# 100-pair protected terminal block for a main distribution frame

**Who needs it, and why**
- Telephone exchanges end outside cable pairs on a frame and link them by jumpers to the exchange. Fitters must rewire or protect one line while its neighbours stay live.

**What it does**
- Ends 100 pairs, each with a cable side, a jumper side and a place for a plug-in protector.
- The line stays through with no protector fitted.
- A protector's earth connects first and parts last.
- A light at the front shows a failed protector to within ten lines, on 48 V DC and at most 2 W.
- Cable pairs and jumpers stay apart.

**What it fits**
- Frame upright 34 mm wide. M6 bolts 49 mm apart in height: upper and lower on its right face, middle one on its left. A block must come off without removing them; 25 mm is free above.
- Some frames instead: four M5 screws from behind, 55 × 158 mm.
- Protector: body 12 × 8.1 mm, grooves 1.6 mm deep above and 0.6 mm below, blade 8.6 × 1 × 24 mm.
- Solid copper wire, 0.4 to 0.65 mm, 1.1 to 1.3 mm over insulation.
- Phono plugs for the alarm cords, a 4 mm plug for the earth lead.

**Targets**
- At most 170 wide, 200 high and 185 mm deep, fixings included.
- At most 2.5 kg, so that one fitter can hold it in place.
- Ending a wire takes at most 75 N, at any position; it then holds against a 25 N pull.
- Creepage between neighbouring wires' contacts at least 2.5 mm; test voltage 1,000 V AC.
- Earth path for 25 A, when pairs are crossed with mains.
- Indoors, -5 to 40 °C; plastics to UL 94 V-0.

**Business**
- 20,000 a year, factory cost at most €45.
- The maker moulds plastics and stamps metal. Moulds may have two slides at most; assembly is by hand.

The designer's answer:

**What the numbers ask for**

One hundred pairs with a cable and a jumper side make 400 wire ends. At 20,000 blocks that is 8 million contacts a year, so the contact decides much of the cost.

The main mechanical load is the fitter's tool: 75 N rearward on any wire. At the outermost wire, 64 mm from the centre line, that puts 75 × (64 − 17) = 3.5 N·m about the upright's nearer edge, for the lugs to hold. The block's own weight is only about 20 N.

**Ten by ten, in separate rows**

A 12 mm protector with a wall beside it needs a pitch of 13.5 mm. Twenty columns would be 270 mm wide, against 170 allowed. Twenty rows of five would be 340 mm high at the row pitch found below, against 200. Ten by ten fits.

One large moulding loses. Its cells draw from the front and its wire channels vertically, layer upon layer, which two slides can't release. Ten equal rows need one set of tools, and each row can be tested before the stack is built.

**Two layers of wire between rows**

Jumpers come from the left and cable pairs from the right. In one layer they would cross in front of the same cells. A single layer would save 3.7 mm a row, but the height limit doesn't need it.

So a 1 mm plate lies between two channels, each 2.7 mm high; two 1.3 mm wires can lie one above the other. With a row base 10.6 mm high, the pitch is 10.6 + 2.7 + 1 + 2.7 = 17 mm.

Each pair has its own side hole. Ten holes at 5 mm take 50 mm of depth, and this makes the rows long. Quarter-round ribs lead the front hole to the nearest cell and the rear hole to the farthest, so pairs in a layer never cross. Behind the holes, a comb on each side gathers the wires by row. Its 1.8 mm gaps pass one wire at a time.

**One stamping, 400 times**

Screw terminals would need stripped wires and 400 screws. Instead, a fork with a 0.31 mm slot cuts the insulation and grips the copper. The same strip runs back as a spring finger. Turned over, it serves the other side of the line, so one die makes all contacts.

The two fingers press on each other and keep the line through; a protector's blade parts them. I estimate 1.1 N between them. The strip is 0.38 mm phosphor bronze, silver plated. The slot is 0.8 of that thickness, which a punch can stand.

The tool's thrust passes from the contact's shoulders into the row base. About 2.95 × 0.38 mm of shoulder bears there, so 75 N gives 67 MPa, which is about the yield stress of the plastic. The material around it supports the spot, but this is the first thing to try on samples. If the shoulders sink in, the finger's root and its mouth must be narrowed to widen them.

**Earth first, alarm last**

The blade meets the earth finger 26 mm behind the front, the line fingers at 34 and the alarm finger at 38.5. Its tip reaches 17 + 24 = 41 mm.

Each row has one brass earth strip. Ten dry spring joints to the steel would be quicker to fit, but a fault current shouldn't depend on them. Each strip's tail is soldered into a tinned brass bar, which the earth sockets clamp to the bare steel.

A failed protector joins its alarm finger to its earth finger and lights its row's lamp. One lamp per line would mean 100 lamps; ten meet the brief and draw 10 × 48 V × 2 mA = 0.96 W. A lamp takes only 2 V and would burn out on 48, so each has a series resistor on the lamp board: (48 − 2) V / 2 mA = 23 kΩ, for which 23.2 kΩ is a stock value.

**Rows that stand out from a steel back**

The rows latch into the flanges of a 1.9 mm stainless back mount, almost 110 mm behind their fronts. Separate rows would slide past each other as they sagged. Nine teeth under each row drop in front of prows on the row below and stop that slide.

Mild steel would need plating after cutting; stainless only needs tumbling. Three lugs are bent from the plate. Their slots open downward, so the block lifts 17.5 mm and comes off the slackened bolts. Four holes in drawn collars take the M5 screws.

**Materials and tools**

- Row bodies are PBT-GF30, which stays stiff in 1 mm walls around the forks. They draw front to rear.
- Row bases are PC-ABS, because their tongues and latches must bend. One slide forms the front pockets and one the rear slots.
- Guides, cover, combs and front strips carry little and are ABS, the cheaper plastic. The guides' side holes are open notches that need no slides; two slides form the bosses for the front strips' screws.
- Contacts, alarm strips, earth strips and the back mount come from progressive dies. The earth bar is pierced and blanked in one stroke.
- Bought: lamp boards made to drawing, lamps, resistors, jacks, sockets, M4 screws and standoffs, M2 screws, washers, nuts and wire.

**Putting it together**

1. Lay the alarm strip on the row body, push in forty contacts and snap on the base.
2. Slide the earth strip home, stake it, and hook the wire guide underneath.
3. Stack ten rows in a nest. Fit standoffs, jacks, sockets, earth bar and wires to the mount, and push it on until the rows latch.
4. Solder the earth tails through 6 mm holes in the mount.
5. Add the top cover, then the combs, which hold down its rear tabs.
6. Solder resistors and lamps to the lamp board, and the board to the alarm tails and the feed wire. Snap on the front strips and screw them to the top and bottom guides.

**Check against the brief**

- 100 pairs, with cable and jumper sides apart: met.
- Line through without a protector: provided by the touching fingers; force to be tested.
- Earth first and last: met, 8 mm ahead of the line fingers.
- Alarm: met; ten lamps with their resistors, 0.96 W of the 2 W allowed.
- Frame: not met yet; 17.5 mm of lift against 25 free, and both fixing patterns are there, but the lugs' inner faces, 2 × 17 = 34 mm apart, leave a 34 mm upright no play and must be set wider. The buyer has to say whether frames with M5 screws leave 45 mm free behind for the lugs.
- Protector, wire and plugs: met by size. The cell narrows to about 12.2 × 8.3 mm, for a body of 12 × 8.1.
- Size: met, 154 × 175 × 165 mm over combs and lugs, within 170 × 200 × 185.
- Mass: met, 2.08 kg against 2.5.
- 75 N to end a wire: to be tested, with the shoulder seats and the slotted lugs under a corner push.
- 25 N pull: to be tested.
- Creepage: met, about 3.4 mm where 2.5 is asked; 1.05 between shoulders plus 2 × 1.2 over a rib. The 1,000 V is to be tested.
- 25 A: not met yet. The bar carries 25 / 11.7 mm² = 2.1 A/mm² at a slot, and one socket is rated 32 A. But one crossed pair can send it all through a single earth finger, 1.2 × 0.38 mm, at 55 A/mm², which can start a fire. Before release the finger's section, alloy and pressing force have to be worked out together for the full 25 A, though a stiffer finger makes the protector harder to push in. The 4 mm tail carries 16 A/mm², but for only 13 mm. With brass at 0.062 Ω·mm²/m that makes 25² × 0.062 × 0.013 / 1.52 = 0.33 W. Even if this heat leaves at one end only, at 0.12 W/(mm·K) the tail warms by 0.33 × 13 / (2 × 0.12 × 1.52) = 12 K, so it can stay. Widening alone doesn't save the finger. About 3 mm fits between the line fingers; over 19 mm that makes 25² × 0.062 × 0.019 / 1.14 = 0.65 W and 0.65 × 19 / (2 × 0.12 × 1.14) = 45 K, and each milliohm where it touches the blade adds another 87 K. Heating is to be tested.
- Climate: to be tested. V-0: not shown yet; each grade's UL listing must cover its thinnest wall, such as the guides' 1 mm plate.
- Volume and maker's limits: planned for; no mould has more than two slides.
- €45: not costed yet; parts, tools and hand work have to be added up before release. The single contact, equal rows and ABS covers serve it.

Some weak spots stay open. A fork has room for a second wire, but only the last one in is gas-tight. Its blades work close to yield on 0.65 mm copper, so their stress at the slot's root has to be worked out and the temper chosen to suit. A lamp circuit is open until a protector fails, so a dead lamp doesn't show; a test plug that joins a cell's alarm finger to its earth finger would check it, but is still to be designed. Rows can't be changed singly. I have yet to ask the buyer about this and the second wire. Without their screws, the front strips should pull off at about 40 N, perhaps as low as 24, against 10 to 15 N if someone lifts the block by them; the first mouldings must show this. One strip gripped alone takes all 20 N, and a snatch could drop the block on someone. So two M2 screws tie each strip to the top and bottom guides, which slows access to the lamp board. Each bears on 2 × 1.7 mm of ABS, which at 40 N/mm² gives way at 136 N, almost seven times the block's weight. That leaves out the bosses' roots on the guide's 1.6 mm flange and the force of a snatch, which are still to be calculated. The model's earth fingers are still 1.2 × 0.38 mm.

design.py (build123d, millimetres) builds the pieces and their assembly, and ends with product, the parts list, where each made piece names the folder of its shop programs. Its other words: bodies: what moves as one, the first standing still; joins: how the copies of a body hold; flexible: thin and springy; cables: drawn only; order: each copy with the way it comes from, and how far; show: about six seconds of the product at work; stands: false if it is held, hung or bolted down; mounted: what a wall, door or bench holds; set: formed after fitting; part_of: the larger machine; carries: the load of its use; yearly: how many are made in a year; spec: the ratings, loads, sizes and flows of such a product; tools: tool points with their payload. Part 1 of 2:

FILE: design.py
"""100-pair protected terminal block for a main distribution frame.

Ten rows of ten cells latch into a steel back mount. The pieces of a row share one origin:
the middle of the row, in the plane of the block's front. The back mount and what is screwed
to it share another: the middle of the mount's rear face, with z toward the front.
"""
from math import copysign, cos, radians, sin, tan

from build123d import *


HEIGHT, ROWS, PAIRS = 175, 10, 10
ROW_PITCH, PAIR_PITCH, FIRST_ROW = 17, 13.5, 11
DRAFT, SHUT_OFF, WALL, PLAY = 0.6, 3, 1.5, 0.2
LEAN = tan(radians(DRAFT))
ROW_Z = [FIRST_ROW + ROW_PITCH * k for k in reversed(range(ROWS))]
CELL_X = [PAIR_PITCH * (k - (PAIRS - 1) / 2) for k in range(PAIRS)]
DIVIDER_X = [x + PAIR_PITCH / 2 for x in CELL_X[:-1]]
FORK_X = [x + side * PAIR_PITCH / 4 for x in CELL_X for side in (-1, 1)]

# Row body
FACE_Y, POST_Y, CATCH_Y, FLOOR_Y, JOINT_Y = 2, 10.5, 13, 17, 18.5
BODY_W, BODY_H = 136, 14.6
CELL_W, CELL_H, CELL_CORNER, KEY_W = 12.5, 8.6, 0.8, 3
KEY_H = (1.6, 0.6)  # above and below; they differ, so that a protector enters one way up only
WIRE_MOUTH, WIRE_SLOT, POST_GROOVE = 2.6, 1.4, (1, 0.5)
WIRE_GRIP = 0.8  # the slot's foot squeezes the insulation as strain relief
BLADE_SLOT = (8.9, 1.3)  # for a protector's blade of 8.6 x 1 x 24
SLIT_WAIST, SLIT_MOUTH, SLIT_SHIFT, FIT = 0.42, 0.9, 0.15, 0.1  # seat of a fork
CATCH_W, CATCH_H, CATCH_L = 2, 0.45, 2.5
BARRIER_T, BARRIER_H, BARRIER_L, SHELF_L = 1, 2.8, 1.2, 2.4  # ribs across the joint, for 2.5 of creepage
EYE_X, PEG_Y, PEG_Z, PEG_H, PEG_L = (69.1, 70.4), 4.7, -4.75, 2.3, 2.5  # a peg in an eye holds a front strip's front edge

# Spring strip; a leaf is a list of (straight, turn after it)
STRIP_T, STRIP_R = 0.38, 0.8
MID_R = STRIP_R + STRIP_T / 2


def slope(drop, angle):
    """The straight that, with a bend at each end, steps a leaf aside by drop."""
    return (drop - 2 * MID_R * (1 - cos(radians(angle)))) / sin(radians(angle))


FORK_Z, FORK_Y, FORK_W, FORK_TIP = 5.8, 3, 4.8, 3.6
FORK_SLOT, FORK_MOUTH = 0.31, 1.8  # grips conductors of 0.4 to 0.65 with 30 to 70 N
FORK_THROAT_Y, FORK_ENTRY_Y, FORK_ROOT_Y = 7, 8.4, 11.2  # the slot has room for two wires
SHOULDER_W, SHOULDER_L, BARB, BARB_L = 5.7, 2, 0.15, 1.2
LINE_ANGLE, LINE_PRELOAD = 22, 7  # the finger is bent so much further than it sits, and presses with 1.1 N
LINE_LEAF = [(1, -LINE_ANGLE), (slope(FORK_Z - STRIP_T / 2, LINE_ANGLE), 45), (1.2, 0)]
LINE_W, LINE_TAPER = (2.4, 1.5), (20, 24)  # a finger's width at its root and at its tip, and the depths between which it narrows
WEB_Z, WEB_H, WEB_X, ALARM_W = 2.1, 0.9, (-72, 65), 1.05
SHELF_T = WEB_Z - (WEB_H + BLADE_SLOT[1]) / 2
SHELF_Z = (BLADE_SLOT[1] + SHELF_T) / 2
ALARM_LEAF = [(0.1, -88.5), (7.3, -23.5), (slope(4.4, 22), 50), (1.5, 0)]  # the end of its long run bears on the pocket's roof
EARTH_W, EARTH_Y, LEDGE_W, LEDGE_Y, RELIEF = 128, 44, 76, 114.5, 0.6
EARTH_ANGLE, EARTH_FINGER_W, EARTH_TAPER = 20, (3, 1.2), (37.5, 32)
EARTH_LEAF = [(0.3, -50), (slope(1.4, 50), 50), (4, -EARTH_ANGLE), (slope(4, EARTH_ANGLE), 50), (3.8, 0)]  # steps up onto the pocket's floor
EARTH_WINDOW_Y, EARTH_SLIDE = 41.5, 20  # the strip goes on so far behind its place
CLIP_W, CLIP_LEG = 6, 1.6
CLIP_X = [k * PAIR_PITCH - CLIP_W / 2 for k in (-2, -1, 1, 2)]
BOND_W, BOND_X, BOND_Z, BOND_LEAD = 4, -42.5, 3, 0.7  # the tail that is soldered into the earth bar
STUD_X, STUD_Y, STUD_D, STUD_HEAD = DIVIDER_X[1::2], 106, 2, (4, 0.75)  # staked over the earth strip
STUD_SLOT = CLIP_LEG + PLAY  # the strip bows over the studs until its clips reach the sill

# Row base
BASE_W, BASE_H, RAMP_Y, REAR_Y, REAR_WALL = 134, 10.6, (26, 31), 111, 2.5
PARTITION, BASE_SKIN, MOUTH_W, MOUTH_L = 1.2, 1.2, 2.6, 7.5
TONGUE_W, TONGUE_T, TONGUE_Y, TONGUE_FLARE = 5.4, 1.1, 11, 0.08
TOOTH_Y, TOOTH_H, PROW_TIP = (22, 25), 1, 0.6
LATCH_H, RAIL_X, STOP_Y = 8, 68.5, 32
LATCH_T, LATCH_Y, LATCH_L, LATCH_BARB, LATCH_PLAY = 1.2, 109.5, 3, 0.7, 0.25
EARTH_Z = -BASE_H / 2 + 0.4  # floor of the earth strip's recess
BOND_LEAF = [(1.2, 90), (slope(BOND_Z - EARTH_Z + STRIP_T / 2, 90), -90), (4.8, 0)]  # its crank gives as the row shifts

# Wire guide and top cover
SIDE_X, FLANGE_T = 70.3, 1.6
LOOP_Y, GUIDE_Y, GUIDE_END_Y = 24.6, 34, 95  # the prongs snap through a wall of each front strip at LOOP_Y
FLANGE_Y, ROOT_Y = 31.2, GUIDE_END_Y + PLAY
PLATE_Z, PLATE_T, PLATE_X, UNDER_H, RIB_T = -9, 1, 68, 2, 1.2
HOLE_Y, HOLE_PITCH, HOLE_W, HOLE_H = 41.5, 5, 3.2, 3.2
HOLES_Y = [HOLE_Y + HOLE_PITCH * k for k in range(PAIRS)]
HOOK, HOOK_L, HOOK_Z, HOOK_H, HOOKS_Y = 0.7, 4, 0.2, 2.5, (36, 93)
PRONG_X, PRONG_Y, PRONG_T, PRONG_H, PRONG_BARB = 68.3, LOOP_Y - 2.3, 1.1, 3, 0.8
PRONG_Z = PEG_Z - PRONG_H / 2
COVER_T, COVER_Y, COVER_RIB = 2, 9.5, 3
TAB_Y, TAB_L, TAB_T, TAB_REACH, TAB_Z = 19, 5, 1.4, 1.5, 0.3
REAR_TAB_X, REAR_TAB_Z, REAR_TAB_REACH = 50, -0.8, 2.5

# Front strips and lamps
LAMP_STRIP_X, EDGE_STRIP_X, STRIP_D, STRIP_Z = 76, 74, 32, 3
LIP_X, LIP_TOP, LIP_R = 67.5, 172, (7, 2)
LOOP_X, EDGE_R = BASE_W / 2 + FIT, 0.6
EYE_Y, EYE_H = PEG_Y - PLAY - WALL, 5.6
LAMP, LAMP_X, LAMP_RISE, LAMP_Y = (2, 7, 5), -72, 1, 0.3  # standard 2 x 5 x 7 lamp
LEAD, LEAD_PITCH, LEAD_Y, LEAD_HOLE, TAIL_HOLE = 0.5, 2.54, 11, 0.9, 1.3
BOARD_T, BOARD_Y, BOARD_Z, FEED_AT = 1.6, (5, 20.4), (5, 171), (15, 169)
NOTCH_W, NOTCH_Y = 3.2, CATCH_Y + 0.5  # the board clears the pegs' lugs
BOARD_X = LAMP_X + LAMP[0] / 2 + BOARD_T  # its inner face
RESISTOR, RESISTOR_Y = (0.55, 3.2, 1.6), 14.8  # size 1206, between a lamp's lead and its row's alarm tail
TIE_D, TIE_L, TIE_HOLE, TIE_HEAD = 2, 5, 2.4, 4.4  # screws that tie the front strips to the top and bottom guides
TIE_X, TIE_SEAT, TIE_Y, TIE_Z, TIED = (BASE_W / 2 + PLAY, SIDE_X), 72.2, 28.5, 0.6, ROW_Z[::ROWS - 1]

# Fanning strip
FAN_H, FAN_IN, FAN_OUT, FAN_T, FAN_D = 174, 38.5, SIDE_X + 3, 2, 31
BAR_X, BAR_W, BAR_D, COMB_D, COMB_GAP, BAR_R = 74, 3, 4, 13, 1.8, 0.8
STEM_H, GUSSET_X, GUSSET_TIP = 3.4, 64, 1.2
LABEL_X, LABEL, LABEL_DEPTH = 45, (9, 68), 0.4

# Back mount
MOUNT_Y, MOUNT_T, MOUNT_R, MOUNT_H = 120, 1.9, 2, 170  # thick enough for a punch at a corner cell
MOUNT_W, FLANGE_D = 2 * (FAN_OUT - FAN_T - PLAY), 21
WINDOW_H, WINDOW_X, WINDOW_R, WINDOW_PITCH = 35, 29, 5, 49
LUG_X, LUG_W, LUG_L, LUG_R, RELIEF_X = 17, 29, 45, 3, 23
HOOK_SLOT, HOOK_SLOT_AT = 6.6, 22  # hangs on M6 bolts of the frame
BEAD, BEAD_H, BEAD_AT = (2.4, 2.4), 0.6, (25, 6)  # the darts lie beside the bends, not in them
LUGS = [(1, WINDOW_PITCH), (-1, 0), (1, -WINDOW_PITCH)]
BEADS = [(side * BEAD_AT[0], y + k * BEAD_AT[1]) for side, y in LUGS for k in (-1, 1)]
FIX_D, FIX_AT, COLLAR_H = 5, (27.5, 79), 1.2  # tapped M5 in drawn collars
SCREW_D, SCREW_L, SCREW_HOLE, SCREW_AT = 4, 6, 4.5, (54, 50)
STANDOFF_D, STANDOFF_L = 7.1, 4
JACK_AT, JACK_D, SOCKET_D, JACK_HOLE = (51.5, 75), 6, 8, 12.4
LATCH_WINDOW = (LATCH_L + PLAY, LATCH_H + 2 * PLAY)
LATCH_WINDOW_Z = MOUNT_Y - LATCH_Y + LATCH_PLAY - LATCH_WINDOW[0] / 2
MOUNT_ROWS = [z - FAN_H / 2 for z in ROW_Z]
BONDS = [(BOND_X, y + BOND_Z) for y in MOUNT_ROWS]
IRON_D = 6  # holes for the soldering iron, under a fanning strip

# Earth bar
EARTH_BAR_T, EARTH_BAR_W, EARTH_BAR_H, EAR, EAR_R, BOND_SLOT = 1.21, 14, 166, (23, 15), 2, (BOND_W + 0.3, 1.1)

# Bought jacks and sockets, behind the panel
JACK_L, TAG_L, NUT_H, WASHER_T, FINE_PITCH = 5.5, 2, 2, 0.5, 0.75
SOCKET_THREAD, SOCKET_L, SLEEVE_D = 7, 18, 5.4


def across(y):
    """The plane square to the depth at y; it faces the front."""
    return Plane.XZ.offset(-y)


def corners(x, y):
    return [(sx * x, sy * y) for sx in (-1, 1) for sy in (1, -1)]


def both_sides(outline):
    """An outline's right half, closed by its mirror image."""
    return outline + [(-x, y) for x, y in reversed(outline)]


def drafted(sketch, amount, angle=DRAFT, mode=Mode.ADD):
    """Extrudes the sketch so that it narrows away from its plane."""
    plane = sketch.workplanes[0]
    prisms = extrude(amount=amount, mode=Mode.PRIVATE).solids()
    add([prism.draft(prism.faces() - prism.faces().filter_by(plane), plane, copysign(1, amount) * angle) for prism in prisms], mode=mode)


def leaf(start, heading, legs):
    """Section of a bent spring strip, about its middle line."""
    with BuildSketch(mode=Mode.PRIVATE) as section:
        with BuildLine():
            for length, turn in legs:
                line = PolarLine(start, length, heading)
                if turn:
                    start = JernArc(line @ 1, line % 1, MID_R, turn) @ 1
                    heading += turn
        trace(line_width=STRIP_T)
    return section.sketch


def taper(widths, depths, start, end):
    """Plan of a finger that is wide at its start and narrows between the two depths."""
    wide, narrow = (width / 2 for width in widths)
    return both_sides([(wide, start), (wide, depths[0]), (narrow, depths[1]), (narrow, end)])


def fork_outline():
    """Right half of a contact's outer edge, from the fork's tip to its barbed shoulder."""
    w, y = SHOULDER_W / 2, JOINT_Y - SHOULDER_L
    return [(FORK_TIP / 2, FORK_Y), (FORK_W / 2, POST_Y), (FORK_W / 2, y), (w, y), (w + BARB, y + BARB_L), (w, y + BARB_L), (w, JOINT_Y)]


def fork_slot(start):
    """Outline of the slot with its lead-in, but without its round root."""
    return both_sides([(FORK_MOUTH / 2, start), (FORK_MOUTH / 2, FORK_THROAT_Y), (FORK_SLOT / 2, FORK_ENTRY_Y), (FORK_SLOT / 2, FORK_ROOT_Y - FORK_SLOT / 2)])


def channel_ribs(side):
    """Plan of the ribs that lead ten pairs from the holes of one side to their cells."""
    with BuildSketch(mode=Mode.PRIVATE) as plan:
        edge = SIDE_X - FLANGE_T / 2
        with BuildLine():
            for x, y in zip(CELL_X, HOLES_Y):
                x, y = -side * (x + PAIR_PITCH / 2), y + HOLE_PITCH / 2
                turn = (x + side * (y - GUIDE_Y), y)
                Line((side * edge, y), turn)
                RadiusArc(turn, (x, GUIDE_Y), -side * (y - GUIDE_Y))
            Line((side * edge, HOLE_Y - HOLE_PITCH / 2), (side * (edge - 4), HOLE_Y - HOLE_PITCH / 2))
        trace(line_width=RIB_T)
    return plan.sketch


def skirt():
    """Plan of the right side's wall below a plate, with a hole for each cable pair"""
    with BuildSketch(mode=Mode.PRIVATE) as plan:
        with Locations((SIDE_X, FLANGE_Y)):
            Rectangle(FLANGE_T, GUIDE_END_Y - FLANGE_Y, align=(Align.MAX, Align.MIN))
        with Locations([(SIDE_X, y) for y in HOLES_Y]):
            Rectangle(2 * FLANGE_T, HOLE_W, mode=Mode.SUBTRACT)
    return plan.sketch


def make_row_body():
    with BuildPart() as body:
        for y in (FACE_Y, JOINT_Y):
            with BuildSketch(across(CATCH_Y)) as sketch:
                Rectangle(BODY_W, BODY_H)
            drafted(sketch, CATCH_Y - y)
        # cells, with a key above and below that guides the protector
        w, h = CELL_W / 2, CELL_H / 2
        with BuildSketch(across(FACE_Y)) as sketch:
            with Locations([(x, 0) for x in CELL_X]):
                upper, lower = (both_sides([(w, h - CELL_CORNER), (w - CELL_CORNER, h), (KEY_W / 2 + 0.3, h), (KEY_W / 2 - 0.5, h - key)]) for key in KEY_H)
                Polygon(upper + [(-x, -z) for x, z in lower], align=None)
        drafted(sketch, FACE_Y - FLOOR_Y, mode=Mode.SUBTRACT)
        # the end cells are open at the side
        with BuildSketch(across(FACE_Y)) as sketch:
            with Locations((-BODY_W / 2, 0), (BODY_W / 2, 0)):
                Rectangle(3, CELL_H - 2 * CELL_CORNER)
        drafted(sketch, FACE_Y - POST_Y, mode=Mode.SUBTRACT)
        # funnel for the protector's blade
        with BuildSketch(across(JOINT_Y)) as sketch:
            with Locations([(x, 0) for x in CELL_X]):
                Rectangle(*BLADE_SLOT)
        drafted(sketch, JOINT_Y - FLOOR_Y, -25, mode=Mode.SUBTRACT)
        # wire slots between the posts
        with BuildSketch():
            with Locations([(x, 0) for x in FORK_X]):
                side = [(WIRE_MOUTH / 2, FACE_Y), (WIRE_SLOT / 2, FACE_Y + 1.5), (WIRE_GRIP / 2, POST_Y)]
                Polygon(both_sides(side), align=None)
        extrude(amount=BODY_H, both=True, mode=Mode.SUBTRACT)
        with BuildSketch(across(FACE_Y)) as sketch:
            with GridLocations(PAIR_PITCH / 2, BODY_H, 2 * PAIRS - 1, 2):
                Rectangle(POST_GROOVE[0], 2 * POST_GROOVE[1])
        drafted(sketch, FACE_Y - POST_Y, mode=Mode.SUBTRACT)
        # slits that hold the forks closely behind the posts, and seats that their barbs bite into
        with BuildPart(mode=Mode.PRIVATE) as slit:
            with BuildSketch(Plane.YZ):
                with Locations((0, FORK_Z)):
                    waist, mouth = SLIT_WAIST / 2, SLIT_MOUTH / 2
                    Polygon((FACE_Y, -mouth), (POST_Y, -waist), (JOINT_Y, -mouth - SLIT_SHIFT),
                            (JOINT_Y, mouth - SLIT_SHIFT), (POST_Y, waist), (FACE_Y, mouth), align=None)
            extrude(amount=FORK_W, both=True)
            with BuildSketch():
                side = [(FORK_W / 2 + FIT + flare, y) for flare, y in ((0.09, FACE_Y), (0, POST_Y), (0.08, JOINT_Y))]
                Polygon(both_sides(side), align=None)
            extrude(amount=BODY_H, mode=Mode.INTERSECT)
            with BuildSketch(across(JOINT_Y)):
                with Locations((0, FORK_Z - SLIT_SHIFT)):
                    Rectangle(SHOULDER_W + FIT, SLIT_MOUTH)
            extrude(amount=SHOULDER_L + FIT)
        with Locations([Location((x, 0, 0), (0, turn, 0)) for x in FORK_X for turn in (0, 180)]):
            add(slit.part, mode=Mode.SUBTRACT)
        # catches for the base's tongues
        with BuildSketch([Plane.YZ.offset(x) for x in DIVIDER_X]):
            root = BODY_H / 2 - 0.1
            Polygon((CATCH_Y, root), (CATCH_Y + CATCH_L, root), (CATCH_Y + 0.5, BODY_H / 2 + CATCH_H), (CATCH_Y, BODY_H / 2 + CATCH_H), align=None)
            mirror(about=Plane.XZ)
        extrude(amount=CATCH_W / 2, both=True)
        # barriers between the contacts, and a shelf between the blades and the alarm strip, which nibs hold on it
        with BuildSketch(across(JOINT_Y)):
            with GridLocations(PAIR_PITCH / 2, 2 * FORK_Z, 2 * PAIRS - 1, 2):
                Rectangle(BARRIER_T, BARRIER_H)
            with Locations([(x, WEB_Z + (WEB_H + BARRIER_T) / 2) for x in FORK_X[2:]]):
                Rectangle(2, BARRIER_T)
        extrude(amount=-BARRIER_L)
        with BuildSketch(across(JOINT_Y)):
            with Locations((0, SHELF_Z)):
                Rectangle(BASE_W, SHELF_T)
        extrude(amount=-SHELF_L)
        # the alarm strip's tail is free to flex across the first cell
        with BuildSketch(across(JOINT_Y)):
            with Locations((DIVIDER_X[0], WEB_Z - WEB_H / 2)):
                Rectangle(2 * PAIR_PITCH, 2, align=(Align.MAX, Align.MIN))
        extrude(amount=STRIP_T, mode=Mode.SUBTRACT)
        # at each end: a lug, its peg for a front strip, and a seat for the lamp board
        wall = BODY_W / 2 - 0.5
        for x1, y in ((EYE_X[1], PEG_Y), (-BOARD_X, JOINT_Y)):
            with BuildSketch(across(CATCH_Y)) as sketch:
                with Locations([(side * (wall + x1) / 2, PEG_Z) for side in (-1, 1)]):
                    Rectangle(x1 - wall, PEG_H)
            drafted(sketch, CATCH_Y - y)
        with BuildSketch(across(PEG_Y)) as sketch:
            with Locations([(side * sum(EYE_X) / 2, PEG_Z) for side in (-1, 1)]):
                Rectangle(EYE_X[1] - EYE_X[0] - PLAY, PEG_H - 0.3)
        drafted(sketch, PEG_L, 2)
    return body.part


def base_pockets():
    """The hollows of the base that open to the front"""
    with BuildPart(mode=Mode.PRIVATE) as pockets:
        with BuildSketch(across(JOINT_Y)) as sketch:
            Rectangle(BASE_W - 2 * BASE_SKIN, BASE_H - 2 * BASE_SKIN)
            with Locations([(x, 0) for x in DIVIDER_X]):
                Rectangle(PARTITION, BASE_H, mode=Mode.SUBTRACT)
        drafted(sketch, JOINT_Y - REAR_Y + REAR_WALL, 0.5)
        # a contact's root bears on the roof of its mouth
        with BuildSketch(across(JOINT_Y)) as sketch:
            with Locations([(x, 0) for x in FORK_X]):
                Rectangle(MOUTH_W, 2 * FORK_Z + STRIP_T + FIT / 2)
        drafted(sketch, -MOUTH_L)
        # grooves for the body's barriers and shelf, and for the alarm strip and its tail
        with BuildSketch(across(JOINT_Y)):
            with GridLocations(PAIR_PITCH / 2, BODY_H - BARRIER_H - 1, 2 * PAIRS - 1, 2):
                Rectangle(BARRIER_T + PLAY, BARRIER_H + 1)
        extrude(amount=-BARRIER_L - FIT)
        for x, width, z, height, depth in ((0, BASE_W, SHELF_Z, SHELF_T, SHELF_L + FIT),
                                           (0, BASE_W - 2 * BASE_SKIN - 1, WEB_Z, WEB_H, STRIP_T + FIT / 2),
                                           (BASE_SKIN - BASE_W / 2, 2 * BASE_SKIN, WEB_Z, WEB_H, 2 * STRIP_T)):
            with BuildSketch(across(JOINT_Y)):
                with Locations((x, z)):
                    Rectangle(width, height + PLAY)
            extrude(amount=-depth)
    return pockets.part


def base_rear_openings():
    """A slot behind each pocket, and windows for the earth strip's clips."""
    with BuildPart(mode=Mode.PRIVATE) as openings:
        with BuildSketch(across(REAR_Y)):
            with Locations([(x, 0) for x in CELL_X]):
                Rectangle(*BLADE_SLOT)
            with Locations([(x, EARTH_Z + 2 * STRIP_R - PLAY) for x in CLIP_X]):
                Rectangle(CLIP_W + 2 * PLAY, 1, align=(Align.CENTER, Align.MIN))
        extrude(amount=REAR_WALL)
    return openings.part

def make_row_base(staked=True):
    with BuildPart() as base:
        with BuildSketch(Plane.YZ):
            top = [(JOINT_Y, BODY_H / 2), (RAMP_Y[0], BODY_H / 2), (RAMP_Y[1], BASE_H / 2), (REAR_Y, BASE_H / 2)]
            recess = [(RAMP_Y[1], -BASE_H / 2), (EARTH_Y - PLAY, -BASE_H / 2), (EARTH_Y - PLAY, EARTH_Z), (REAR_Y, EARTH_Z)]
            Polygon([(y, -z) for y, z in top[:2]] + recess + top[::-1], align=None)
        extrude(amount=BASE_W / 2, both=True)
        with BuildSketch(Plane.XZ):
            w = BASE_W / 2 - BODY_H * LEAN
            Polygon((BASE_W / 2, 0), (w, BODY_H), (-w, BODY_H), (-BASE_W / 2, 0), (-w, -BODY_H), (w, -BODY_H), align=None)
        extrude(amount=-REAR_Y, mode=Mode.INTERSECT)
        # tongues that snap over the body and part the pairs
        with BuildSketch([Plane.YZ.offset(x) for x in DIVIDER_X]):
            z, back, (y0, y1) = BODY_H / 2, BODY_H / 2 + TONGUE_T, TOOTH_Y
            Polygon((TONGUE_Y, z + TONGUE_FLARE), (JOINT_Y, z), (y0, z), (y0, back), (TONGUE_Y, back), align=None)
            mirror(about=Plane.XZ)
            # a tooth below bears on a prow of the next row, so that the stack cannot sag about its latches
            Polygon((y0, -z), (y0, -back), (y0 + PLAY, -back), (y0 + PLAY, -back - TOOTH_H), (y1, -back - TOOTH_H), (y1, -z), align=None)
        extrude(amount=TONGUE_W / 2, both=True)
        # prows carry on from the guides' ribs and lead the wires past tooth and tongues
        for way, front in ((1, y1), (-1, y1 - FIT)):
            with BuildSketch(Plane.XY.offset(way * BASE_H / 2)) as sketch:
                with Locations([(x, 0) for x in DIVIDER_X]):
                    Polygon(both_sides([(TONGUE_W / 2 + FIT, front), (PROW_TIP / 2, GUIDE_Y - PLAY)]), align=None)
            drafted(sketch, way * (back - BASE_H / 2))
        with BuildSketch():
            with Locations([(x, CATCH_Y + CATCH_L / 2) for x in DIVIDER_X]):
                Rectangle(CATCH_W + 2 * PLAY, CATCH_L + 2 * PLAY)
        extrude(amount=BODY_H, both=True, mode=Mode.SUBTRACT)
        # at each end: a stop for the guide, and a shoulder and a latch for the mount
        wall, flange, edge_y = BASE_W / 2 - 0.2, MOUNT_W / 2 - MOUNT_T - 0.1, MOUNT_Y - FLANGE_D
        for way in (-1, 1):
            with BuildSketch() as sketch:
                for x, y0, y1 in ((RAIL_X, STOP_Y, GUIDE_Y + PLAY), (MOUNT_W / 2, ROOT_Y, edge_y)):
                    Polygon((wall, y0), (x, y0), (x, y1), (wall, y1), align=None)
                Polygon((flange, edge_y), (flange, LATCH_Y), (flange + LATCH_BARB, LATCH_Y), (flange + LATCH_BARB, LATCH_Y + 0.7),
                        (flange - 0.2, LATCH_Y + LATCH_L), (flange - LATCH_T, LATCH_Y + LATCH_L), (flange - LATCH_T, edge_y), align=None)
                mirror(about=Plane.YZ)
            drafted(sketch, way * LATCH_H / 2)
        # rails for the guide's hooks
        with BuildSketch():
            Polygon((wall, STOP_Y), (RAIL_X, STOP_Y), (RAIL_X, ROOT_Y), (wall, ROOT_Y), align=None)
            mirror(about=Plane.YZ)
        extrude(amount=-WALL)
        add(base_pockets(), mode=Mode.SUBTRACT)
        add(base_rear_openings(), mode=Mode.SUBTRACT)
        # windows for the earth fingers, which the strip covers once it is slid home
        with BuildSketch([Plane.YZ.offset(x) for x in CELL_X]):
            y, end = EARTH_WINDOW_Y, EARTH_Y + EARTH_SLIDE
            Polygon((y, 0), (y, EARTH_Z + 0.5), (y - 2, -BASE_H / 2), (end, -BASE_H / 2), (end, 0), align=None)
        extrude(amount=EARTH_FINGER_W[0] / 2 + PLAY, both=True, mode=Mode.SUBTRACT)
        # room for an earth socket's sleeve and its plug
        with BuildSketch():
            with Locations((-JACK_AT[0], MOUNT_Y - SOCKET_L - 1)):
                Rectangle(2 * SLEEVE_D, SOCKET_L, align=(Align.CENTER, Align.MIN))
        extrude(amount=BASE_H, both=True, mode=Mode.SUBTRACT)
        # studs through the earth strip; staking upsets the end of each into a head
        d, h = STUD_HEAD if staked else (STUD_D, STUD_HEAD[1] * (STUD_HEAD[0] / STUD_D) ** 2)
        for z, diameter, length in ((EARTH_Z, STUD_D, STRIP_T), (EARTH_Z - STRIP_T, d, h)):
            with BuildSketch(Plane.XY.offset(z)) as sketch:
                with Locations([(x, STUD_Y) for x in STUD_X]):
                    Circle(diameter / 2)
            drafted(sketch, -length)
    return base.part


def make_contact():
    """A fork cuts into the wire; the finger presses on its twin below until a protector's blade parts them."""
    with BuildPart() as contact:
        with BuildSketch(Plane.YZ):
            add(leaf((JOINT_Y, FORK_Z), 0, LINE_LEAF))
        extrude(amount=FORK_W, both=True)
        with BuildSketch():
            Polygon(taper(LINE_W, LINE_TAPER, JOINT_Y, REAR_Y), align=None)
        extrude(amount=BODY_H, both=True, mode=Mode.INTERSECT)
        with BuildSketch(Plane.XY.offset(FORK_Z)):
            Polygon(both_sides(fork_outline()), align=None)
            Polygon(fork_slot(FORK_Y), align=None, mode=Mode.SUBTRACT)
            with Locations((0, FORK_ROOT_Y - FORK_SLOT / 2)):
                Circle(FORK_SLOT / 2, mode=Mode.SUBTRACT)
        extrude(amount=STRIP_T / 2, both=True)
    return contact.part


def make_alarm_strip():
    """A failed protector joins its finger here to its earth finger, which closes the circuit of the row's lamp"""
    with BuildPart() as strip:
        with BuildSketch(across(JOINT_Y)):
            with Locations((WEB_X[0], WEB_Z)):
                Rectangle(WEB_X[1] - WEB_X[0], WEB_H, align=(Align.MIN, Align.CENTER))
        extrude(amount=-STRIP_T)
        with BuildSketch([Plane.YZ.offset(x) for x in CELL_X]):
            add(leaf((JOINT_Y + STRIP_T / 2, WEB_Z + WEB_H / 2), 90, ALARM_LEAF))
        extrude(amount=ALARM_W / 2, both=True)
    return strip.part


def make_earth_strip():
    """A protector's blade meets its finger here first, then the line fingers, and the alarm finger last.
    Clips hook round the base's sill, and a cranked tail leads to the earth bar."""
    z, end = EARTH_Z - STRIP_T / 2, REAR_Y - RELIEF
    with BuildPart() as strip:
        with BuildSketch(Plane.YZ):
            add(leaf((EARTH_Y, z), 180, EARTH_LEAF))
        extrude(amount=EARTH_W / 2, both=True)
        with BuildSketch():
            with Locations([(x, 0) for x in CELL_X]):
                Polygon(taper(EARTH_FINGER_W, EARTH_TAPER, EARTH_Y, JOINT_Y), align=None)
        extrude(amount=BODY_H, both=True, mode=Mode.INTERSECT)
        with BuildSketch(Plane.XY.offset(z)):
            Polygon(both_sides([(EARTH_W / 2, EARTH_Y), (EARTH_W / 2, end), (LEDGE_W / 2, end), (LEDGE_W / 2, LEDGE_Y)]), align=None)
            with Locations([(x, end) for x in CLIP_X]):
                Rectangle(CLIP_W + 2 * RELIEF, LEDGE_Y - end, align=(Align.CENTER, Align.MIN), mode=Mode.SUBTRACT)
            with Locations([(x, STUD_Y - STUD_SLOT / 2) for x in STUD_X]):
                SlotCenterToCenter(STUD_SLOT, STUD_D + 2 * PLAY, 90, mode=Mode.SUBTRACT)
        extrude(amount=STRIP_T / 2, both=True)
        for places, width, legs in ((CLIP_X, CLIP_W, [(RELIEF, 180), (CLIP_LEG, 0)]), ([BOND_X], BOND_W, BOND_LEAF)):
            with BuildSketch([Plane.YZ.offset(x) for x in places]):
                add(leaf((end, z), 0, legs))
            extrude(amount=width / 2, both=True)
        chamfer(strip.edges().group_by(Axis.Y)[-1].filter_by(Axis.Z), BOND_LEAD)
    return strip.part


def earth_bar_outline():
    inner, y = BOND_X + EARTH_BAR_W / 2, EARTH_BAR_H / 2
    half = [(inner, y), (inner - EAR[0], y), (inner - EAR[0], y - EAR[1]), (inner - EARTH_BAR_W, y - EAR[1])]
    return half + [(x, -y) for x, y in reversed(half)]


def make_earth_bar():
    """Every row's earth tail is soldered into it; the earth sockets bolt its ears to the mount over toothed washers"""
    with BuildPart() as bar:
        with BuildSketch() as sketch:
            Polygon(earth_bar_outline(), align=None)
            fillet(sketch.vertices(), EAR_R)
            with Locations(corners(*JACK_AT)[:2]):
                Circle(SOCKET_D / 2 + PLAY, mode=Mode.SUBTRACT)
            with Locations(BONDS):
                RectangleRounded(*BOND_SLOT, PLAY, mode=Mode.SUBTRACT)
        extrude(amount=EARTH_BAR_T)
    return bar.part


def wedges(places, width, height):
    """The guide's hooks and left holes taper like this, so that the mould can shut beside them."""
    with BuildPart(mode=Mode.PRIVATE) as bars:
        with BuildSketch(Plane.YZ):
            with Locations([(y, PLATE_Z) for y in places]):
                Trapezoid(width, height, 90 - SHUT_OFF, align=(Align.CENTER, Align.MIN))
        extrude(amount=SIDE_X + 1, both=True)
    return bars.part


def make_wire_guide():
    inner, middle = SIDE_X - FLANGE_T, SIDE_X - FLANGE_T / 2
    with BuildPart() as guide:
        # the plate ends in a ramp short of the left flange, which hangs on the upper ribs
        with BuildSketch(across(GUIDE_Y)):
            with Locations((0, PLATE_Z)):
                Polygon((-PLATE_X, 0), (middle, 0), (middle, PLATE_T), (1 - PLATE_X, PLATE_T), (-PLATE_X, PLATE_T / 2), align=None)
        extrude(amount=GUIDE_Y - GUIDE_END_Y)
        with Locations([(side * inner, y, PLATE_Z) for side in (-1, 1) for y in HOOKS_Y]):
            Box(5, HOOK_L + 1, 2 * PLATE_T, mode=Mode.SUBTRACT)
        # jumpers run above the plate to the left, cable pairs below it to the right
        with BuildSketch(Plane.XY.offset(PLATE_Z)):
            add(channel_ribs(-1))
        extrude(amount=-BASE_H / 2 - PLATE_Z)
        with BuildSketch(Plane.XY.offset(PLATE_Z)):
            add(channel_ribs(1))
            add(skirt())
        extrude(amount=-UNDER_H)
        for side, height in ((-1, ROW_PITCH), (1, ROW_PITCH - UNDER_H)):
            with BuildSketch(Plane.XY.offset(PLATE_Z)) as sketch:
                with Locations((side * middle, FLANGE_Y)):
                    Rectangle(FLANGE_T, GUIDE_END_Y - FLANGE_Y, align=(Align.CENTER, Align.MIN))
            drafted(sketch, height - PLAY)
        with BuildPart(mode=Mode.SUBTRACT):
            add(wedges(HOLES_Y, HOLE_W, HOLE_H))
            split(bisect_by=Plane.YZ.offset(-inner), keep=Keep.BOTTOM)
        with Locations([(middle, y, BASE_H / 2) for y in HOLES_Y]):
            Box(FLANGE_T, HOLE_W, HOLE_H, align=(Align.CENTER, Align.CENTER, Align.MIN), mode=Mode.SUBTRACT)
        # prongs for the front strips; their barbs slope both ways, so that a strip, once unscrewed, pulls off forward with about 40 N
        with BuildSketch(Plane.XY.offset(PRONG_Z)) as sketch:
            outer, barb_x, barb_y = PRONG_X + PRONG_T, PRONG_X - PRONG_BARB, LOOP_Y - 0.5
            Polygon((outer, PRONG_Y), (outer, FLANGE_Y - 0.5), (outer + 0.5, FLANGE_Y), (outer, FLANGE_Y + 0.7), (inner + 0.2, FLANGE_Y + 0.7), (PRONG_X, FLANGE_Y),
                    (PRONG_X, LOOP_Y + FIT), (barb_x, barb_y), (barb_x, barb_y - 0.2), (PRONG_X + FIT, PRONG_Y), align=None)
            mirror(about=Plane.YZ)
        drafted(sketch, PRONG_H)
        # tapped bosses above the prongs, for the screws that tie the front strips on
        with Locations([(side * sum(TIE_X) / 2, FLANGE_Y + 0.5, TIE_Z) for side in (-1, 1)]):
            Box(TIE_X[1] - TIE_X[0], 5.3, 5, align=(Align.CENTER, Align.MAX, Align.CENTER))
        with Locations([(side * sum(TIE_X) / 2, TIE_Y, TIE_Z) for side in (-1, 1)]):
            Cylinder(TIE_D / 2, 4, rotation=(0, 90, 0), mode=Mode.SUBTRACT)
        # hooks over the base's rails
        with BuildPart():
            with BuildSketch(Plane.XZ):
                Polygon((inner, PLATE_Z), (middle, PLATE_Z), (middle, HOOK_H), (inner + 0.1, HOOK_H), (inner - HOOK, 0.5),
                        (inner - HOOK, HOOK_Z), (inner - 0.1, HOOK_Z), align=None)
                mirror(about=Plane.YZ)
            extrude(amount=-GUIDE_END_Y)
            add(wedges(HOOKS_Y, HOOK_L, HOOK_H - PLATE_Z), mode=Mode.INTERSECT)
    return guide.part


def make_top_cover():
    """Its origin lies on the underside."""
    end = REAR_Y - PLAY
    with BuildPart() as cover:
        with BuildSketch():
            with Locations((0, COVER_Y)):
                Rectangle(2 * SIDE_X, end - COVER_Y, align=(Align.CENTER, Align.MIN))
            with Locations((-SIDE_X, TAB_Y), (SIDE_X, TAB_Y)):
                Rectangle(2 * TAB_REACH, TAB_L, mode=Mode.SUBTRACT)
        extrude(amount=COVER_T)
        # channels for the top row's cable pairs
        with BuildSketch():
            add(channel_ribs(1))
            add(skirt())
        extrude(amount=-COVER_RIB)
        with Locations((-SIDE_X, FLANGE_Y)):
            Box(FLANGE_T, GUIDE_END_Y - FLANGE_Y, COVER_RIB - UNDER_H, align=(Align.MIN, Align.MIN, Align.MAX))
        # tabs under the front strips and the fanning strips
        with BuildSketch(across(TAB_Y)):
            x, top = SIDE_X - TAB_REACH, TAB_Z
            Polygon((x - TAB_T, top - TAB_T), (SIDE_X + TAB_REACH, top - TAB_T), (SIDE_X + TAB_REACH, top), (x - TAB_T, top), align=None)
            mirror(about=Plane.YZ)
        extrude(amount=TAB_L / 2, both=True)
        with BuildSketch([Plane.YZ.offset(x) for x in (-REAR_TAB_X, REAR_TAB_X)]):
            top, tip = REAR_TAB_Z, end + REAR_TAB_REACH
            Polygon((end - TAB_T, 0), (end - TAB_T, top - TAB_T), (tip, top - TAB_T), (tip, top), (end, top), (end, 0), align=None)
        extrude(amount=TAB_L, both=True)
    return cover.part


def loop_windows(side):
    """Windows for the guides' prongs and, in line with them, holes for the rows' pegs"""
    outer = EYE_X[1]
    with BuildPart(mode=Mode.PRIVATE) as windows:
        for inner, y in ((PRONG_X - FIT, LOOP_Y), (EYE_X[0], EYE_Y)):
            with BuildSketch(across(y - 0.5)):
                with Locations([(side * (inner + outer) / 2, z + PEG_Z) for z in ROW_Z]):
                    Rectangle(outer - inner, PRONG_H + 2 * PLAY)
            extrude(amount=y - LOOP_Y - WALL - 1)
    return windows.part


def front_strip(side, outer):
    """A shallow tray that covers the ends of the rows and ties them together."""
    inner, tall = SIDE_X + PLAY, HEIGHT - STRIP_Z
    with BuildPart(mode=Mode.PRIVATE) as strip:
        for inset, mode in ((0, Mode.ADD), (WALL, Mode.SUBTRACT)):
            with BuildSketch(Plane.YZ.offset(side * inner)) as sketch:
                with Locations((STRIP_D / 2, STRIP_Z + tall / 2)):
                    Rectangle(STRIP_D - 2 * inset, tall - 2 * inset)
            drafted(sketch, side * (outer - inner - inset), mode=mode)
        fillet(strip.faces().sort_by(Axis.X)[-1 if side > 0 else 0].edges(), EDGE_R)
        with BuildSketch(Plane.YZ.offset(side * (outer - WALL))) as sketch:
            with Locations((LOOP_Y, STRIP_Z + 0.5)):
                Rectangle(WALL, LIP_TOP - STRIP_Z - 0.5, align=Align.MIN)
        drafted(sketch, -side * (outer - WALL - LOOP_X))
        # an eye for each row's peg
        with BuildSketch(Plane.YZ.offset(side * (outer - WALL))) as sketch:
            with Locations([(EYE_Y + WALL / 2, z + PEG_Z) for z in ROW_Z]):
                Rectangle(WALL, EYE_H)
        drafted(sketch, -side * (outer - WALL - BODY_W / 2 - FIT))
        # blocks for the screws into the top and bottom guides, with recesses for their heads
        with Locations([(side * (inner + outer - 1) / 2, TIE_Y, z + TIE_Z) for z in TIED]):
            Box(outer - 1 - inner, 5.6, 7)
        with Locations([(side * TIE_SEAT, TIE_Y, z + TIE_Z) for z in TIED]):
            Cylinder(TIE_HOLE / 2, 2 * TIE_L, rotation=(0, 90, 0), mode=Mode.SUBTRACT)
            Cylinder(TIE_HEAD / 2, TIE_L, rotation=(0, side * 90, 0), align=(Align.CENTER, Align.CENTER, Align.MIN), mode=Mode.SUBTRACT)
        add(loop_windows(side), mode=Mode.SUBTRACT)
    return strip.part


def lamp_windows():
    with BuildPart(mode=Mode.PRIVATE) as windows:
        with BuildSketch(across(0)):
            with Locations([(LAMP_X, z + LAMP_RISE) for z in ROW_Z]):
                RectangleRounded(LAMP[0] + 0.6, LAMP[2] + 1, 0.6)
        extrude(amount=-WALL - 0.5)
    return windows.part


def make_lamp_strip():
    with BuildPart() as strip:
        add(front_strip(-1, LAMP_STRIP_X))
        # lip in front of the rows' ends
        with BuildSketch(across(0)) as lip:
            with Locations((-LAMP_STRIP_X, STRIP_Z)):
                Rectangle(LAMP_STRIP_X - LIP_X, LIP_TOP - STRIP_Z, align=Align.MIN)
            for corner, radius in zip(lip.vertices().group_by(Axis.X)[-1].sort_by(Axis.Y), LIP_R):
                fillet(corner, radius)
            Rectangle(2 * (SIDE_X + PLAY), 2 * HEIGHT, mode=Mode.INTERSECT)
        extrude(amount=-WALL)
        add(lamp_windows(), mode=Mode.SUBTRACT)
        # way for the feed wire
        with Locations((-LOOP_X, LOOP_Y + WALL / 2, FEED_AT[1])):
            Box(4, 2 * WALL, 2, mode=Mode.SUBTRACT)
    return strip.part


def make_edge_strip():
    with BuildPart() as strip:
        add(front_strip(1, EDGE_STRIP_X))
    return strip.part


def make_lamp_board():
    """Its x is the block's height, its y the block's depth"""
    with BuildPart() as board:
        with BuildSketch():
            with Locations((BOARD_Z[0], BOARD_Y[0])):
                Rectangle(BOARD_Z[1] - BOARD_Z[0], BOARD_Y[1] - BOARD_Y[0], align=Align.MIN)
            with Locations([(z + PEG_Z, NOTCH_Y) for z in ROW_Z]):
                RectangleRounded(NOTCH_W, NOTCH_Y, 1, align=(Align.CENTER, Align.MAX), mode=Mode.SUBTRACT)
            with Locations([(z + LAMP_RISE + side * LEAD_PITCH / 2, LEAD_Y) for z in ROW_Z for side in (-1, 1)] + [FEED_AT[::-1]]):
                Circle(LEAD_HOLE / 2, mode=Mode.SUBTRACT)
            with Locations([(z + WEB_Z, JOINT_Y + STRIP_T / 2) for z in ROW_Z]):
                Circle(TAIL_HOLE / 2, mode=Mode.SUBTRACT)
        extrude(amount=BOARD_T)
    return board.part


def make_lamp():
    with BuildPart() as lamp:
        with Locations((0, LAMP_Y, 0)):
            Box(*LAMP, align=(Align.CENTER, Align.MIN, Align.CENTER))
        with BuildSketch([Plane.XY.offset(side * LEAD_PITCH / 2) for side in (-1, 1)]):
            h, tip = LEAD / 2, BOARD_X - LAMP_X + 1
            Polygon((-h, LAMP[1]), (h, LAMP[1]), (h, LEAD_Y - h), (tip, LEAD_Y - h), (tip, LEAD_Y + h), (-h, LEAD_Y + h), align=None)
        extrude(amount=LEAD / 2, both=True)
    return lamp.part

def make_resistor():
    """It lies on the lamp board's outer face."""
    with BuildPart() as resistor:
        Box(*RESISTOR, align=(Align.MAX, Align.CENTER, Align.CENTER))
    return resistor.part

def make_back_mount():
    t, outer_r, root = MOUNT_T, MOUNT_R + MOUNT_T, LUG_X + MOUNT_T + MOUNT_R
    with BuildPart() as mount:
        with BuildSketch(Plane.XZ):
            RectangleRounded(MOUNT_W, 4 * FLANGE_D, outer_r, align=(Align.CENTER, Align.MIN))
            with Locations((0, t)):
                RectangleRounded(MOUNT_W - 2 * t, 4 * FLANGE_D, MOUNT_R, align=(Align.CENTER, Align.MIN), mode=Mode.SUBTRACT)
            Rectangle(MOUNT_W, 2 * FLANGE_D, mode=Mode.INTERSECT)
        extrude(amount=MOUNT_H / 2, both=True)
        # windows for the rows' latches
        with BuildSketch(Plane.YZ):
            with Locations([(y, LATCH_WINDOW_Z) for y in MOUNT_ROWS]):
                Rectangle(*LATCH_WINDOW[::-1])
        extrude(amount=MOUNT_W, both=True, mode=Mode.SUBTRACT)
        # a lug is bent out of each window
        relief = (WINDOW_H - LUG_W) / 2
        with BuildPart(mode=Mode.PRIVATE) as window:
            with BuildSketch() as outline:
                with Locations((-WINDOW_X, 0)):
                    Rectangle(WINDOW_X + root, WINDOW_H, align=(Align.MIN, Align.CENTER))
                fillet(outline.vertices().group_by(Axis.X)[0], WINDOW_R)
                with Locations([(RELIEF_X, side * (LUG_W + relief) / 2) for side in (-1, 1)]):
                    SlotOverall(4 * relief, relief, align=(Align.MAX, Align.CENTER))
            extrude(amount=t)
        with BuildPart(mode=Mode.PRIVATE) as lug:
            with BuildSketch(Plane.YZ.offset(LUG_X)) as blade:
                with Locations((0, -MOUNT_R)):
                    Rectangle(LUG_W, LUG_L - MOUNT_R, align=(Align.CENTER, Align.MAX))
                fillet(blade.vertices().group_by(Axis.Y)[0], LUG_R)
                with Locations((HOOK_SLOT / 2, -HOOK_SLOT_AT)):
                    SlotOverall(LUG_W, HOOK_SLOT, align=(Align.MAX, Align.CENTER), mode=Mode.SUBTRACT)
            extrude(amount=t)
            revolve(lug.faces().sort_by(Axis.Z)[-1], Axis((root, 0, -MOUNT_R), (0, 1, 0)), 90)
        for side, y in LUGS:
            for feature, mode in ((window.part, Mode.SUBTRACT), (lug.part, Mode.ADD)):
                with Locations((0, y)):
                    add(feature if side > 0 else feature.mirror(Plane.YZ), mode=mode)
        for z, mode in ((0, Mode.ADD), (t, Mode.SUBTRACT)):
            with BuildSketch(Plane.XY.offset(z)) as sketch:
                with Locations(BEADS):
                    Rectangle(BEAD[0] + 2 * BEAD_H, BEAD[1] + 2 * BEAD_H)
            drafted(sketch, -BEAD_H, 45, mode)
        with Locations([(x, y, t) for x, y in corners(*FIX_AT)]):
            Cylinder((FIX_D + t) / 2, COLLAR_H, align=(Align.CENTER, Align.CENTER, Align.MIN))
        with BuildSketch():
            with Locations(corners(*SCREW_AT)):
                Circle(STANDOFF_D / 2)
            with Locations(BONDS):
                Circle(IRON_D / 2)
            with Locations(corners(*FIX_AT)):
                Circle(FIX_D / 2)
            for x, y in corners(*JACK_AT):
                with Locations((x, y)):
                    Circle((JACK_D if x > 0 else SOCKET_D) / 2 + PLAY)
        extrude(amount=t + COLLAR_H, mode=Mode.SUBTRACT)
    return mount.part


def make_fanning_strip():
    left = (Align.MIN, Align.CENTER)
    with BuildPart() as strip:
        with BuildSketch(Plane.XY.offset(-FAN_T)) as sketch:
            with Locations((FAN_IN, 0)):
                Rectangle(FAN_OUT - FAN_IN, FAN_H, align=left)
        drafted(sketch, FAN_T + FAN_D, 0.5)
        with BuildSketch() as sketch:
            Rectangle(2 * (FAN_OUT - FAN_T), FAN_H - 2 * WALL)
        drafted(sketch, FAN_D, -0.5, mode=Mode.SUBTRACT)
        fillet(strip.edges(Select.LAST).filter_by(Axis.Y).filter_by_position(Axis.Z, 0, 0).sort_by(Axis.X)[-1], FAN_T / 2)
        # the end walls leave room for the top cover
        with BuildSketch(Plane.XY.offset(MOUNT_Y - REAR_Y)) as sketch:
            Rectangle(2 * (SIDE_X + PLAY), 2 * FAN_H)
        drafted(sketch, FAN_D, -0.5, mode=Mode.SUBTRACT)
        # comb: a bar between each two rows, on a stem that a gusset and a brace stiffen
        knee = BAR_D - COMB_D
        gaps = [ROW_PITCH * (k - (ROWS - 1) / 2) for k in range(ROWS)]
        with BuildSketch(Plane.XY.offset(knee)) as sketch:
            with Locations((BAR_X, 0)):
                Rectangle(BAR_W, FAN_H, align=left)
            with Locations([(BAR_X, y) for y in gaps]):
                Rectangle(3 * BAR_W, COMB_GAP, mode=Mode.SUBTRACT)
            fillet(sketch.vertices().filter_by(lambda corner: abs(corner.Y) < FAN_H / 2 - 1), BAR_R)
        drafted(sketch, -BAR_D)
        gusset = [(GUSSET_X, -FAN_T), (BAR_X - 0.2, -COMB_D), (BAR_X + 0.1, -COMB_D), (BAR_X + 0.1, knee), (BAR_X, knee), (FAN_OUT, -FAN_T)]
        brace = [(FAN_OUT, -FAN_T), (BAR_X, knee), (BAR_X + BAR_W, knee)]
        with BuildPart(mode=Mode.PRIVATE) as stem:
            for outline, start, end in ((gusset, -FAN_T, -COMB_D), (brace, knee, -FAN_T)):
                with BuildPart():
                    with BuildSketch(Plane.XY.offset(start)) as sketch:
                        h = STEM_H / 2 + (start + FAN_T) * LEAN
                        edge = [(GUSSET_X - 1, GUSSET_TIP / 2), (FAN_OUT - FAN_T, h), (FAN_H, h)]
                        Polygon([(x, -y) for x, y in edge] + edge[::-1], align=None)
                    drafted(sketch, end - start)
                    with BuildSketch(Plane.XZ):
                        Polygon(outline, align=None)
                    extrude(amount=STEM_H, both=True, mode=Mode.INTERSECT)
        with Locations([(0, y + ROW_PITCH / 2) for y in gaps[:-1]] + [(0, side * (FAN_H - STEM_H) / 2) for side in (-1, 1)]):
            add(stem.part)
        with BuildSketch(Plane.XY.offset(-FAN_T)):
            with Locations((LABEL_X, 0)):
                Rectangle(*LABEL)
        extrude(amount=LABEL_DEPTH, mode=Mode.SUBTRACT)
        with BuildSketch():
            with Locations(corners(*SCREW_AT)[2:]):
                Circle(SCREW_HOLE / 2)
            with Locations(corners(*JACK_AT)[2:]):
                Circle(JACK_HOLE / 2)
        extrude(amount=-FAN_T, mode=Mode.SUBTRACT)
    return strip.part


def make_screw():
    """ISO 7045 M4."""
    with BuildPart() as screw:
        Cylinder(4, 3.1, align=(Align.CENTER, Align.CENTER, Align.MIN))
        fillet(screw.edges().sort_by(Axis.Z)[-1], 1.8)
        with BuildSketch(Plane.XY.offset(3.1)) as sketch:
            Rectangle(4.4, 1)
            Rectangle(1, 4.4)
        drafted(sketch, -1.8, 8, mode=Mode.SUBTRACT)
        Cylinder(SCREW_D / 2, SCREW_L, align=(Align.CENTER, Align.CENTER, Align.MAX))
    return screw.part


def turned(*outline):
    with BuildPart(mode=Mode.PRIVATE) as part:
        with BuildSketch(Plane.XZ):
            Polygon(outline, align=None)
        revolve(axis=Axis.Z)
    return part.part


def make_tie_screw():
    """ISO 7045 M2; its cross is left off"""
    return turned((0, -TIE_L), (TIE_D / 2, -TIE_L), (TIE_D / 2, 0), (2, 0), (2, 0.8), (1.2, 1.6), (0, 1.6))


def make_standoff():
    """Self-clinching and tapped through"""
    return turned((SCREW_D / 2, 0), (STANDOFF_D / 2, 0), (STANDOFF_D / 2, STANDOFF_L), (SCREW_D / 2, STANDOFF_L))


def make_jack():
    """Phono jack: barrel 8.3, for a pin of 3.2. It stands on z = 0."""
    with BuildPart() as jack:
        add(turned((2, -JACK_L), (JACK_D / 2, -JACK_L), (JACK_D / 2, 0), (4.15, 0), (4.15, 9.5), (3.4, 9.5), (3.4, 1), (2, 1)))
        with BuildSketch():
            RegularPolygon(5, 6, major_radius=False)
            Circle(4.15, mode=Mode.SUBTRACT)
        extrude(amount=2)
    return jack.part


def make_jack_core():
    """The red insulator, with the metal centre contact and its solder tag drawn as one with it"""
    return turned((0, -JACK_L - TAG_L), (0.8, -JACK_L - TAG_L), (0.8, -JACK_L), (2, -JACK_L), (2, 1), (3.4, 1), (3.4, 9.5), (1.6, 9.5), (1.6, -2), (0, -2))


def make_socket():
    """Earthing socket for a 4 mm plug, whose pin is up to 20 long. It stands on z = 0."""
    return turned((2, -SOCKET_L), (SLEEVE_D / 2, -SOCKET_L), (SLEEVE_D / 2, -SOCKET_THREAD), (SOCKET_D / 2, -SOCKET_THREAD), (SOCKET_D / 2, 0),
                  (5.5, 0), (5.5, 0.8), (4, 1.2), (3.3, 1.2), (3.3, -1), (2, -1))


def make_socket_collar():
    return turned((2, -1), (3.3, -1), (3.3, 1), (2, 0.4))


def make_nut(thread, flats):
    with BuildPart() as nut:
        with BuildSketch():
            RegularPolygon(flats / 2, 6, major_radius=False)
            Circle(thread / 2, mode=Mode.SUBTRACT)
        extrude(amount=NUT_H)
    return nut.part


def make_washer(thread):
    """Lock washer; its inner teeth are left off"""
    r = thread / 2
    return turned((r + 0.1, 0), (r + 2, 0), (r + 2, WASHER_T), (r + 0.1, WASHER_T))


def copies(name, count, first=1):
    return [f"{name}-{k}" for k in range(first, first + count)]


def thread(male, d, z0, z1):
    return [{"male": male, "d": d, "pitch": FINE_PITCH, "from": [0, 0, z0], "to": [0, 0, z1]}]


BODIES = ["Blue row body-1"] + copies("Row body", ROWS - 1)
GUIDES = ["Pale wire guide-1"] + copies("Wire guide", ROWS - 1)
FRONT, BACK, BELOW, ABOVE, LEFT, RIGHT = [0, -1, 0], [0, 1, 0], [0, 0, -1], [0, 0, 1], [-1, 0, 0], [1, 0, 0]
BLUE, GREY, PALE = "#1f4a9c plastic", "#a8a29a plastic", "#c4c2c0 plastic"


def wire(*points):
    return {"d": 1.2, "finish": "#d8d0b8 plastic", "through": [["block", at, way] for at, way in points]}


def row_steps(k):
    forks, n = len(FORK_X), k + 1
    return [{"group": f"row {n}", "steps": [
        {"put": [BODIES[k]]},
        {"put": [f"Alarm strip-{n}"], "from": BACK, "travel": 10},
        {"put": copies("Contact", forks, 2 * forks * k + 1), "from": BACK, "travel": 40},
        {"put": copies("Contact", forks, 2 * forks * k + forks + 1), "from": BACK, "travel": 40},
        {"put": [f"Row base-{n}"], "from": BACK, "travel": 35},
        {"put": [f"Earth strip-{n}"], "path": [[0, EARTH_SLIDE, 0], [0, 0, -20]]},
        {"put": [GUIDES[k]], "from": BELOW, "travel": 25}]},
        {"put": [f"@row {n}"], "from": ABOVE, "travel": 20}]


TAG_Y = MOUNT_Y - JACK_L - TAG_L
TAGS = [[JACK_AT[0], TAG_Y, FAN_H / 2 + side * JACK_AT[1]] for side in (1, -1)]
LINK_X, LINK_Y, FEED_X, FEED_Z = JACK_AT[0] - 7, LEDGE_Y, -BASE_W / 2 - 0.9, HEIGHT - COVER_T - 0.6

product = {
    "name": "100-pair MDF terminal block",
    "yearly": 20000,
    "pieces": {
        "Row body": {"folder": "row_body", "material": "PBT-GF30 V0", "finish": GREY},
        "Blue row body": {"folder": "row_body", "material": "PBT-GF30 V0", "finish": "#123a96 plastic"},
        "Row base": {"folder": "row_base", "material": "PC-ABS V0", "finish": GREY, "set": True},
        "Contact": {"folder": "contact", "material": "phosphor bronze", "finish": "silver", "flexible": True},
        "Alarm strip": {"folder": "alarm_strip", "material": "phosphor bronze", "finish": "tin", "flexible": True},
        "Earth strip": {"folder": "earth_strip", "material": "brass C260", "finish": "brass", "flexible": True},  # in spring temper
        "Earth bar": {"folder": "earth_bar", "material": "brass C260", "finish": "tin"},
        "Wire guide": {"folder": "wire_guide", "material": "ABS V0", "finish": BLUE},
        "Pale wire guide": {"folder": "wire_guide", "material": "ABS V0", "finish": PALE},
        "Top cover": {"folder": "top_cover", "material": "ABS V0", "finish": BLUE},
        "Lamp strip": {"folder": "lamp_strip", "material": "ABS V0", "finish": BLUE},
        "Edge strip": {"folder": "edge_strip", "material": "ABS V0", "finish": BLUE},
        "Fanning strip": {"folder": "fanning_strip", "material": "ABS V0", "finish": BLUE},
        "Back mount": {"folder": "back_mount", "material": "stainless steel 304", "finish": "stainless steel"},
        "Lamp board": {"folder": "lamp_board", "material": "FR4", "finish": "green"},
        "Alarm lamp": {"bought": "LED red rectangular 2 x 5 x 7, high brightness, 20 mcd at 2 V 2 mA", "finish": "#8c1c1c plastic", "material": "epoxy", "grams": 0.2},
        "Lamp resistor": {"bought": "chip resistor 1206, 23.2 kilohm 1 %, 0.25 W", "finish": "black plastic", "grams": 0.01},
        "Screw": {"bought": f"ISO7045 M{SCREW_D}x{SCREW_L}"},
        "Tie screw": {"bought": f"ISO7045 M{TIE_D}x{TIE_L}"},
        "Standoff": {"bought": f"STANDOFF M{SCREW_D}x{STANDOFF_L}"},  # of hardened stainless, to clinch into stainless sheet
        "Alarm jack": {"bought": "phono panel jack M6 x 0.75, red, 50 V 2 A", "finish": "nickel", "material": "brass", "grams": 3, "threads": thread(True, JACK_D, 0, -JACK_L)},
        "Alarm jack core": {"bought": "phono panel jack M6 x 0.75, red, 50 V 2 A", "finish": "#b01818 plastic", "grams": 0.6},
        "Jack washer": {"bought": "toothed lock washer 6.2 x 10 x 0.5", "finish": "nickel", "material": "spring steel", "grams": 0.2},
        "Jack nut": {"bought": "panel nut M6 x 0.75", "finish": "nickel", "material": "brass", "grams": 0.7, "threads": thread(False, JACK_D, 0, NUT_H)},
        "Earth socket": {"bought": "earthing socket 4 mm, M8 x 0.75, 32 A", "finish": "nickel", "material": "brass", "grams": 3.6, "threads": thread(True, SOCKET_D, 0, -SOCKET_THREAD)},
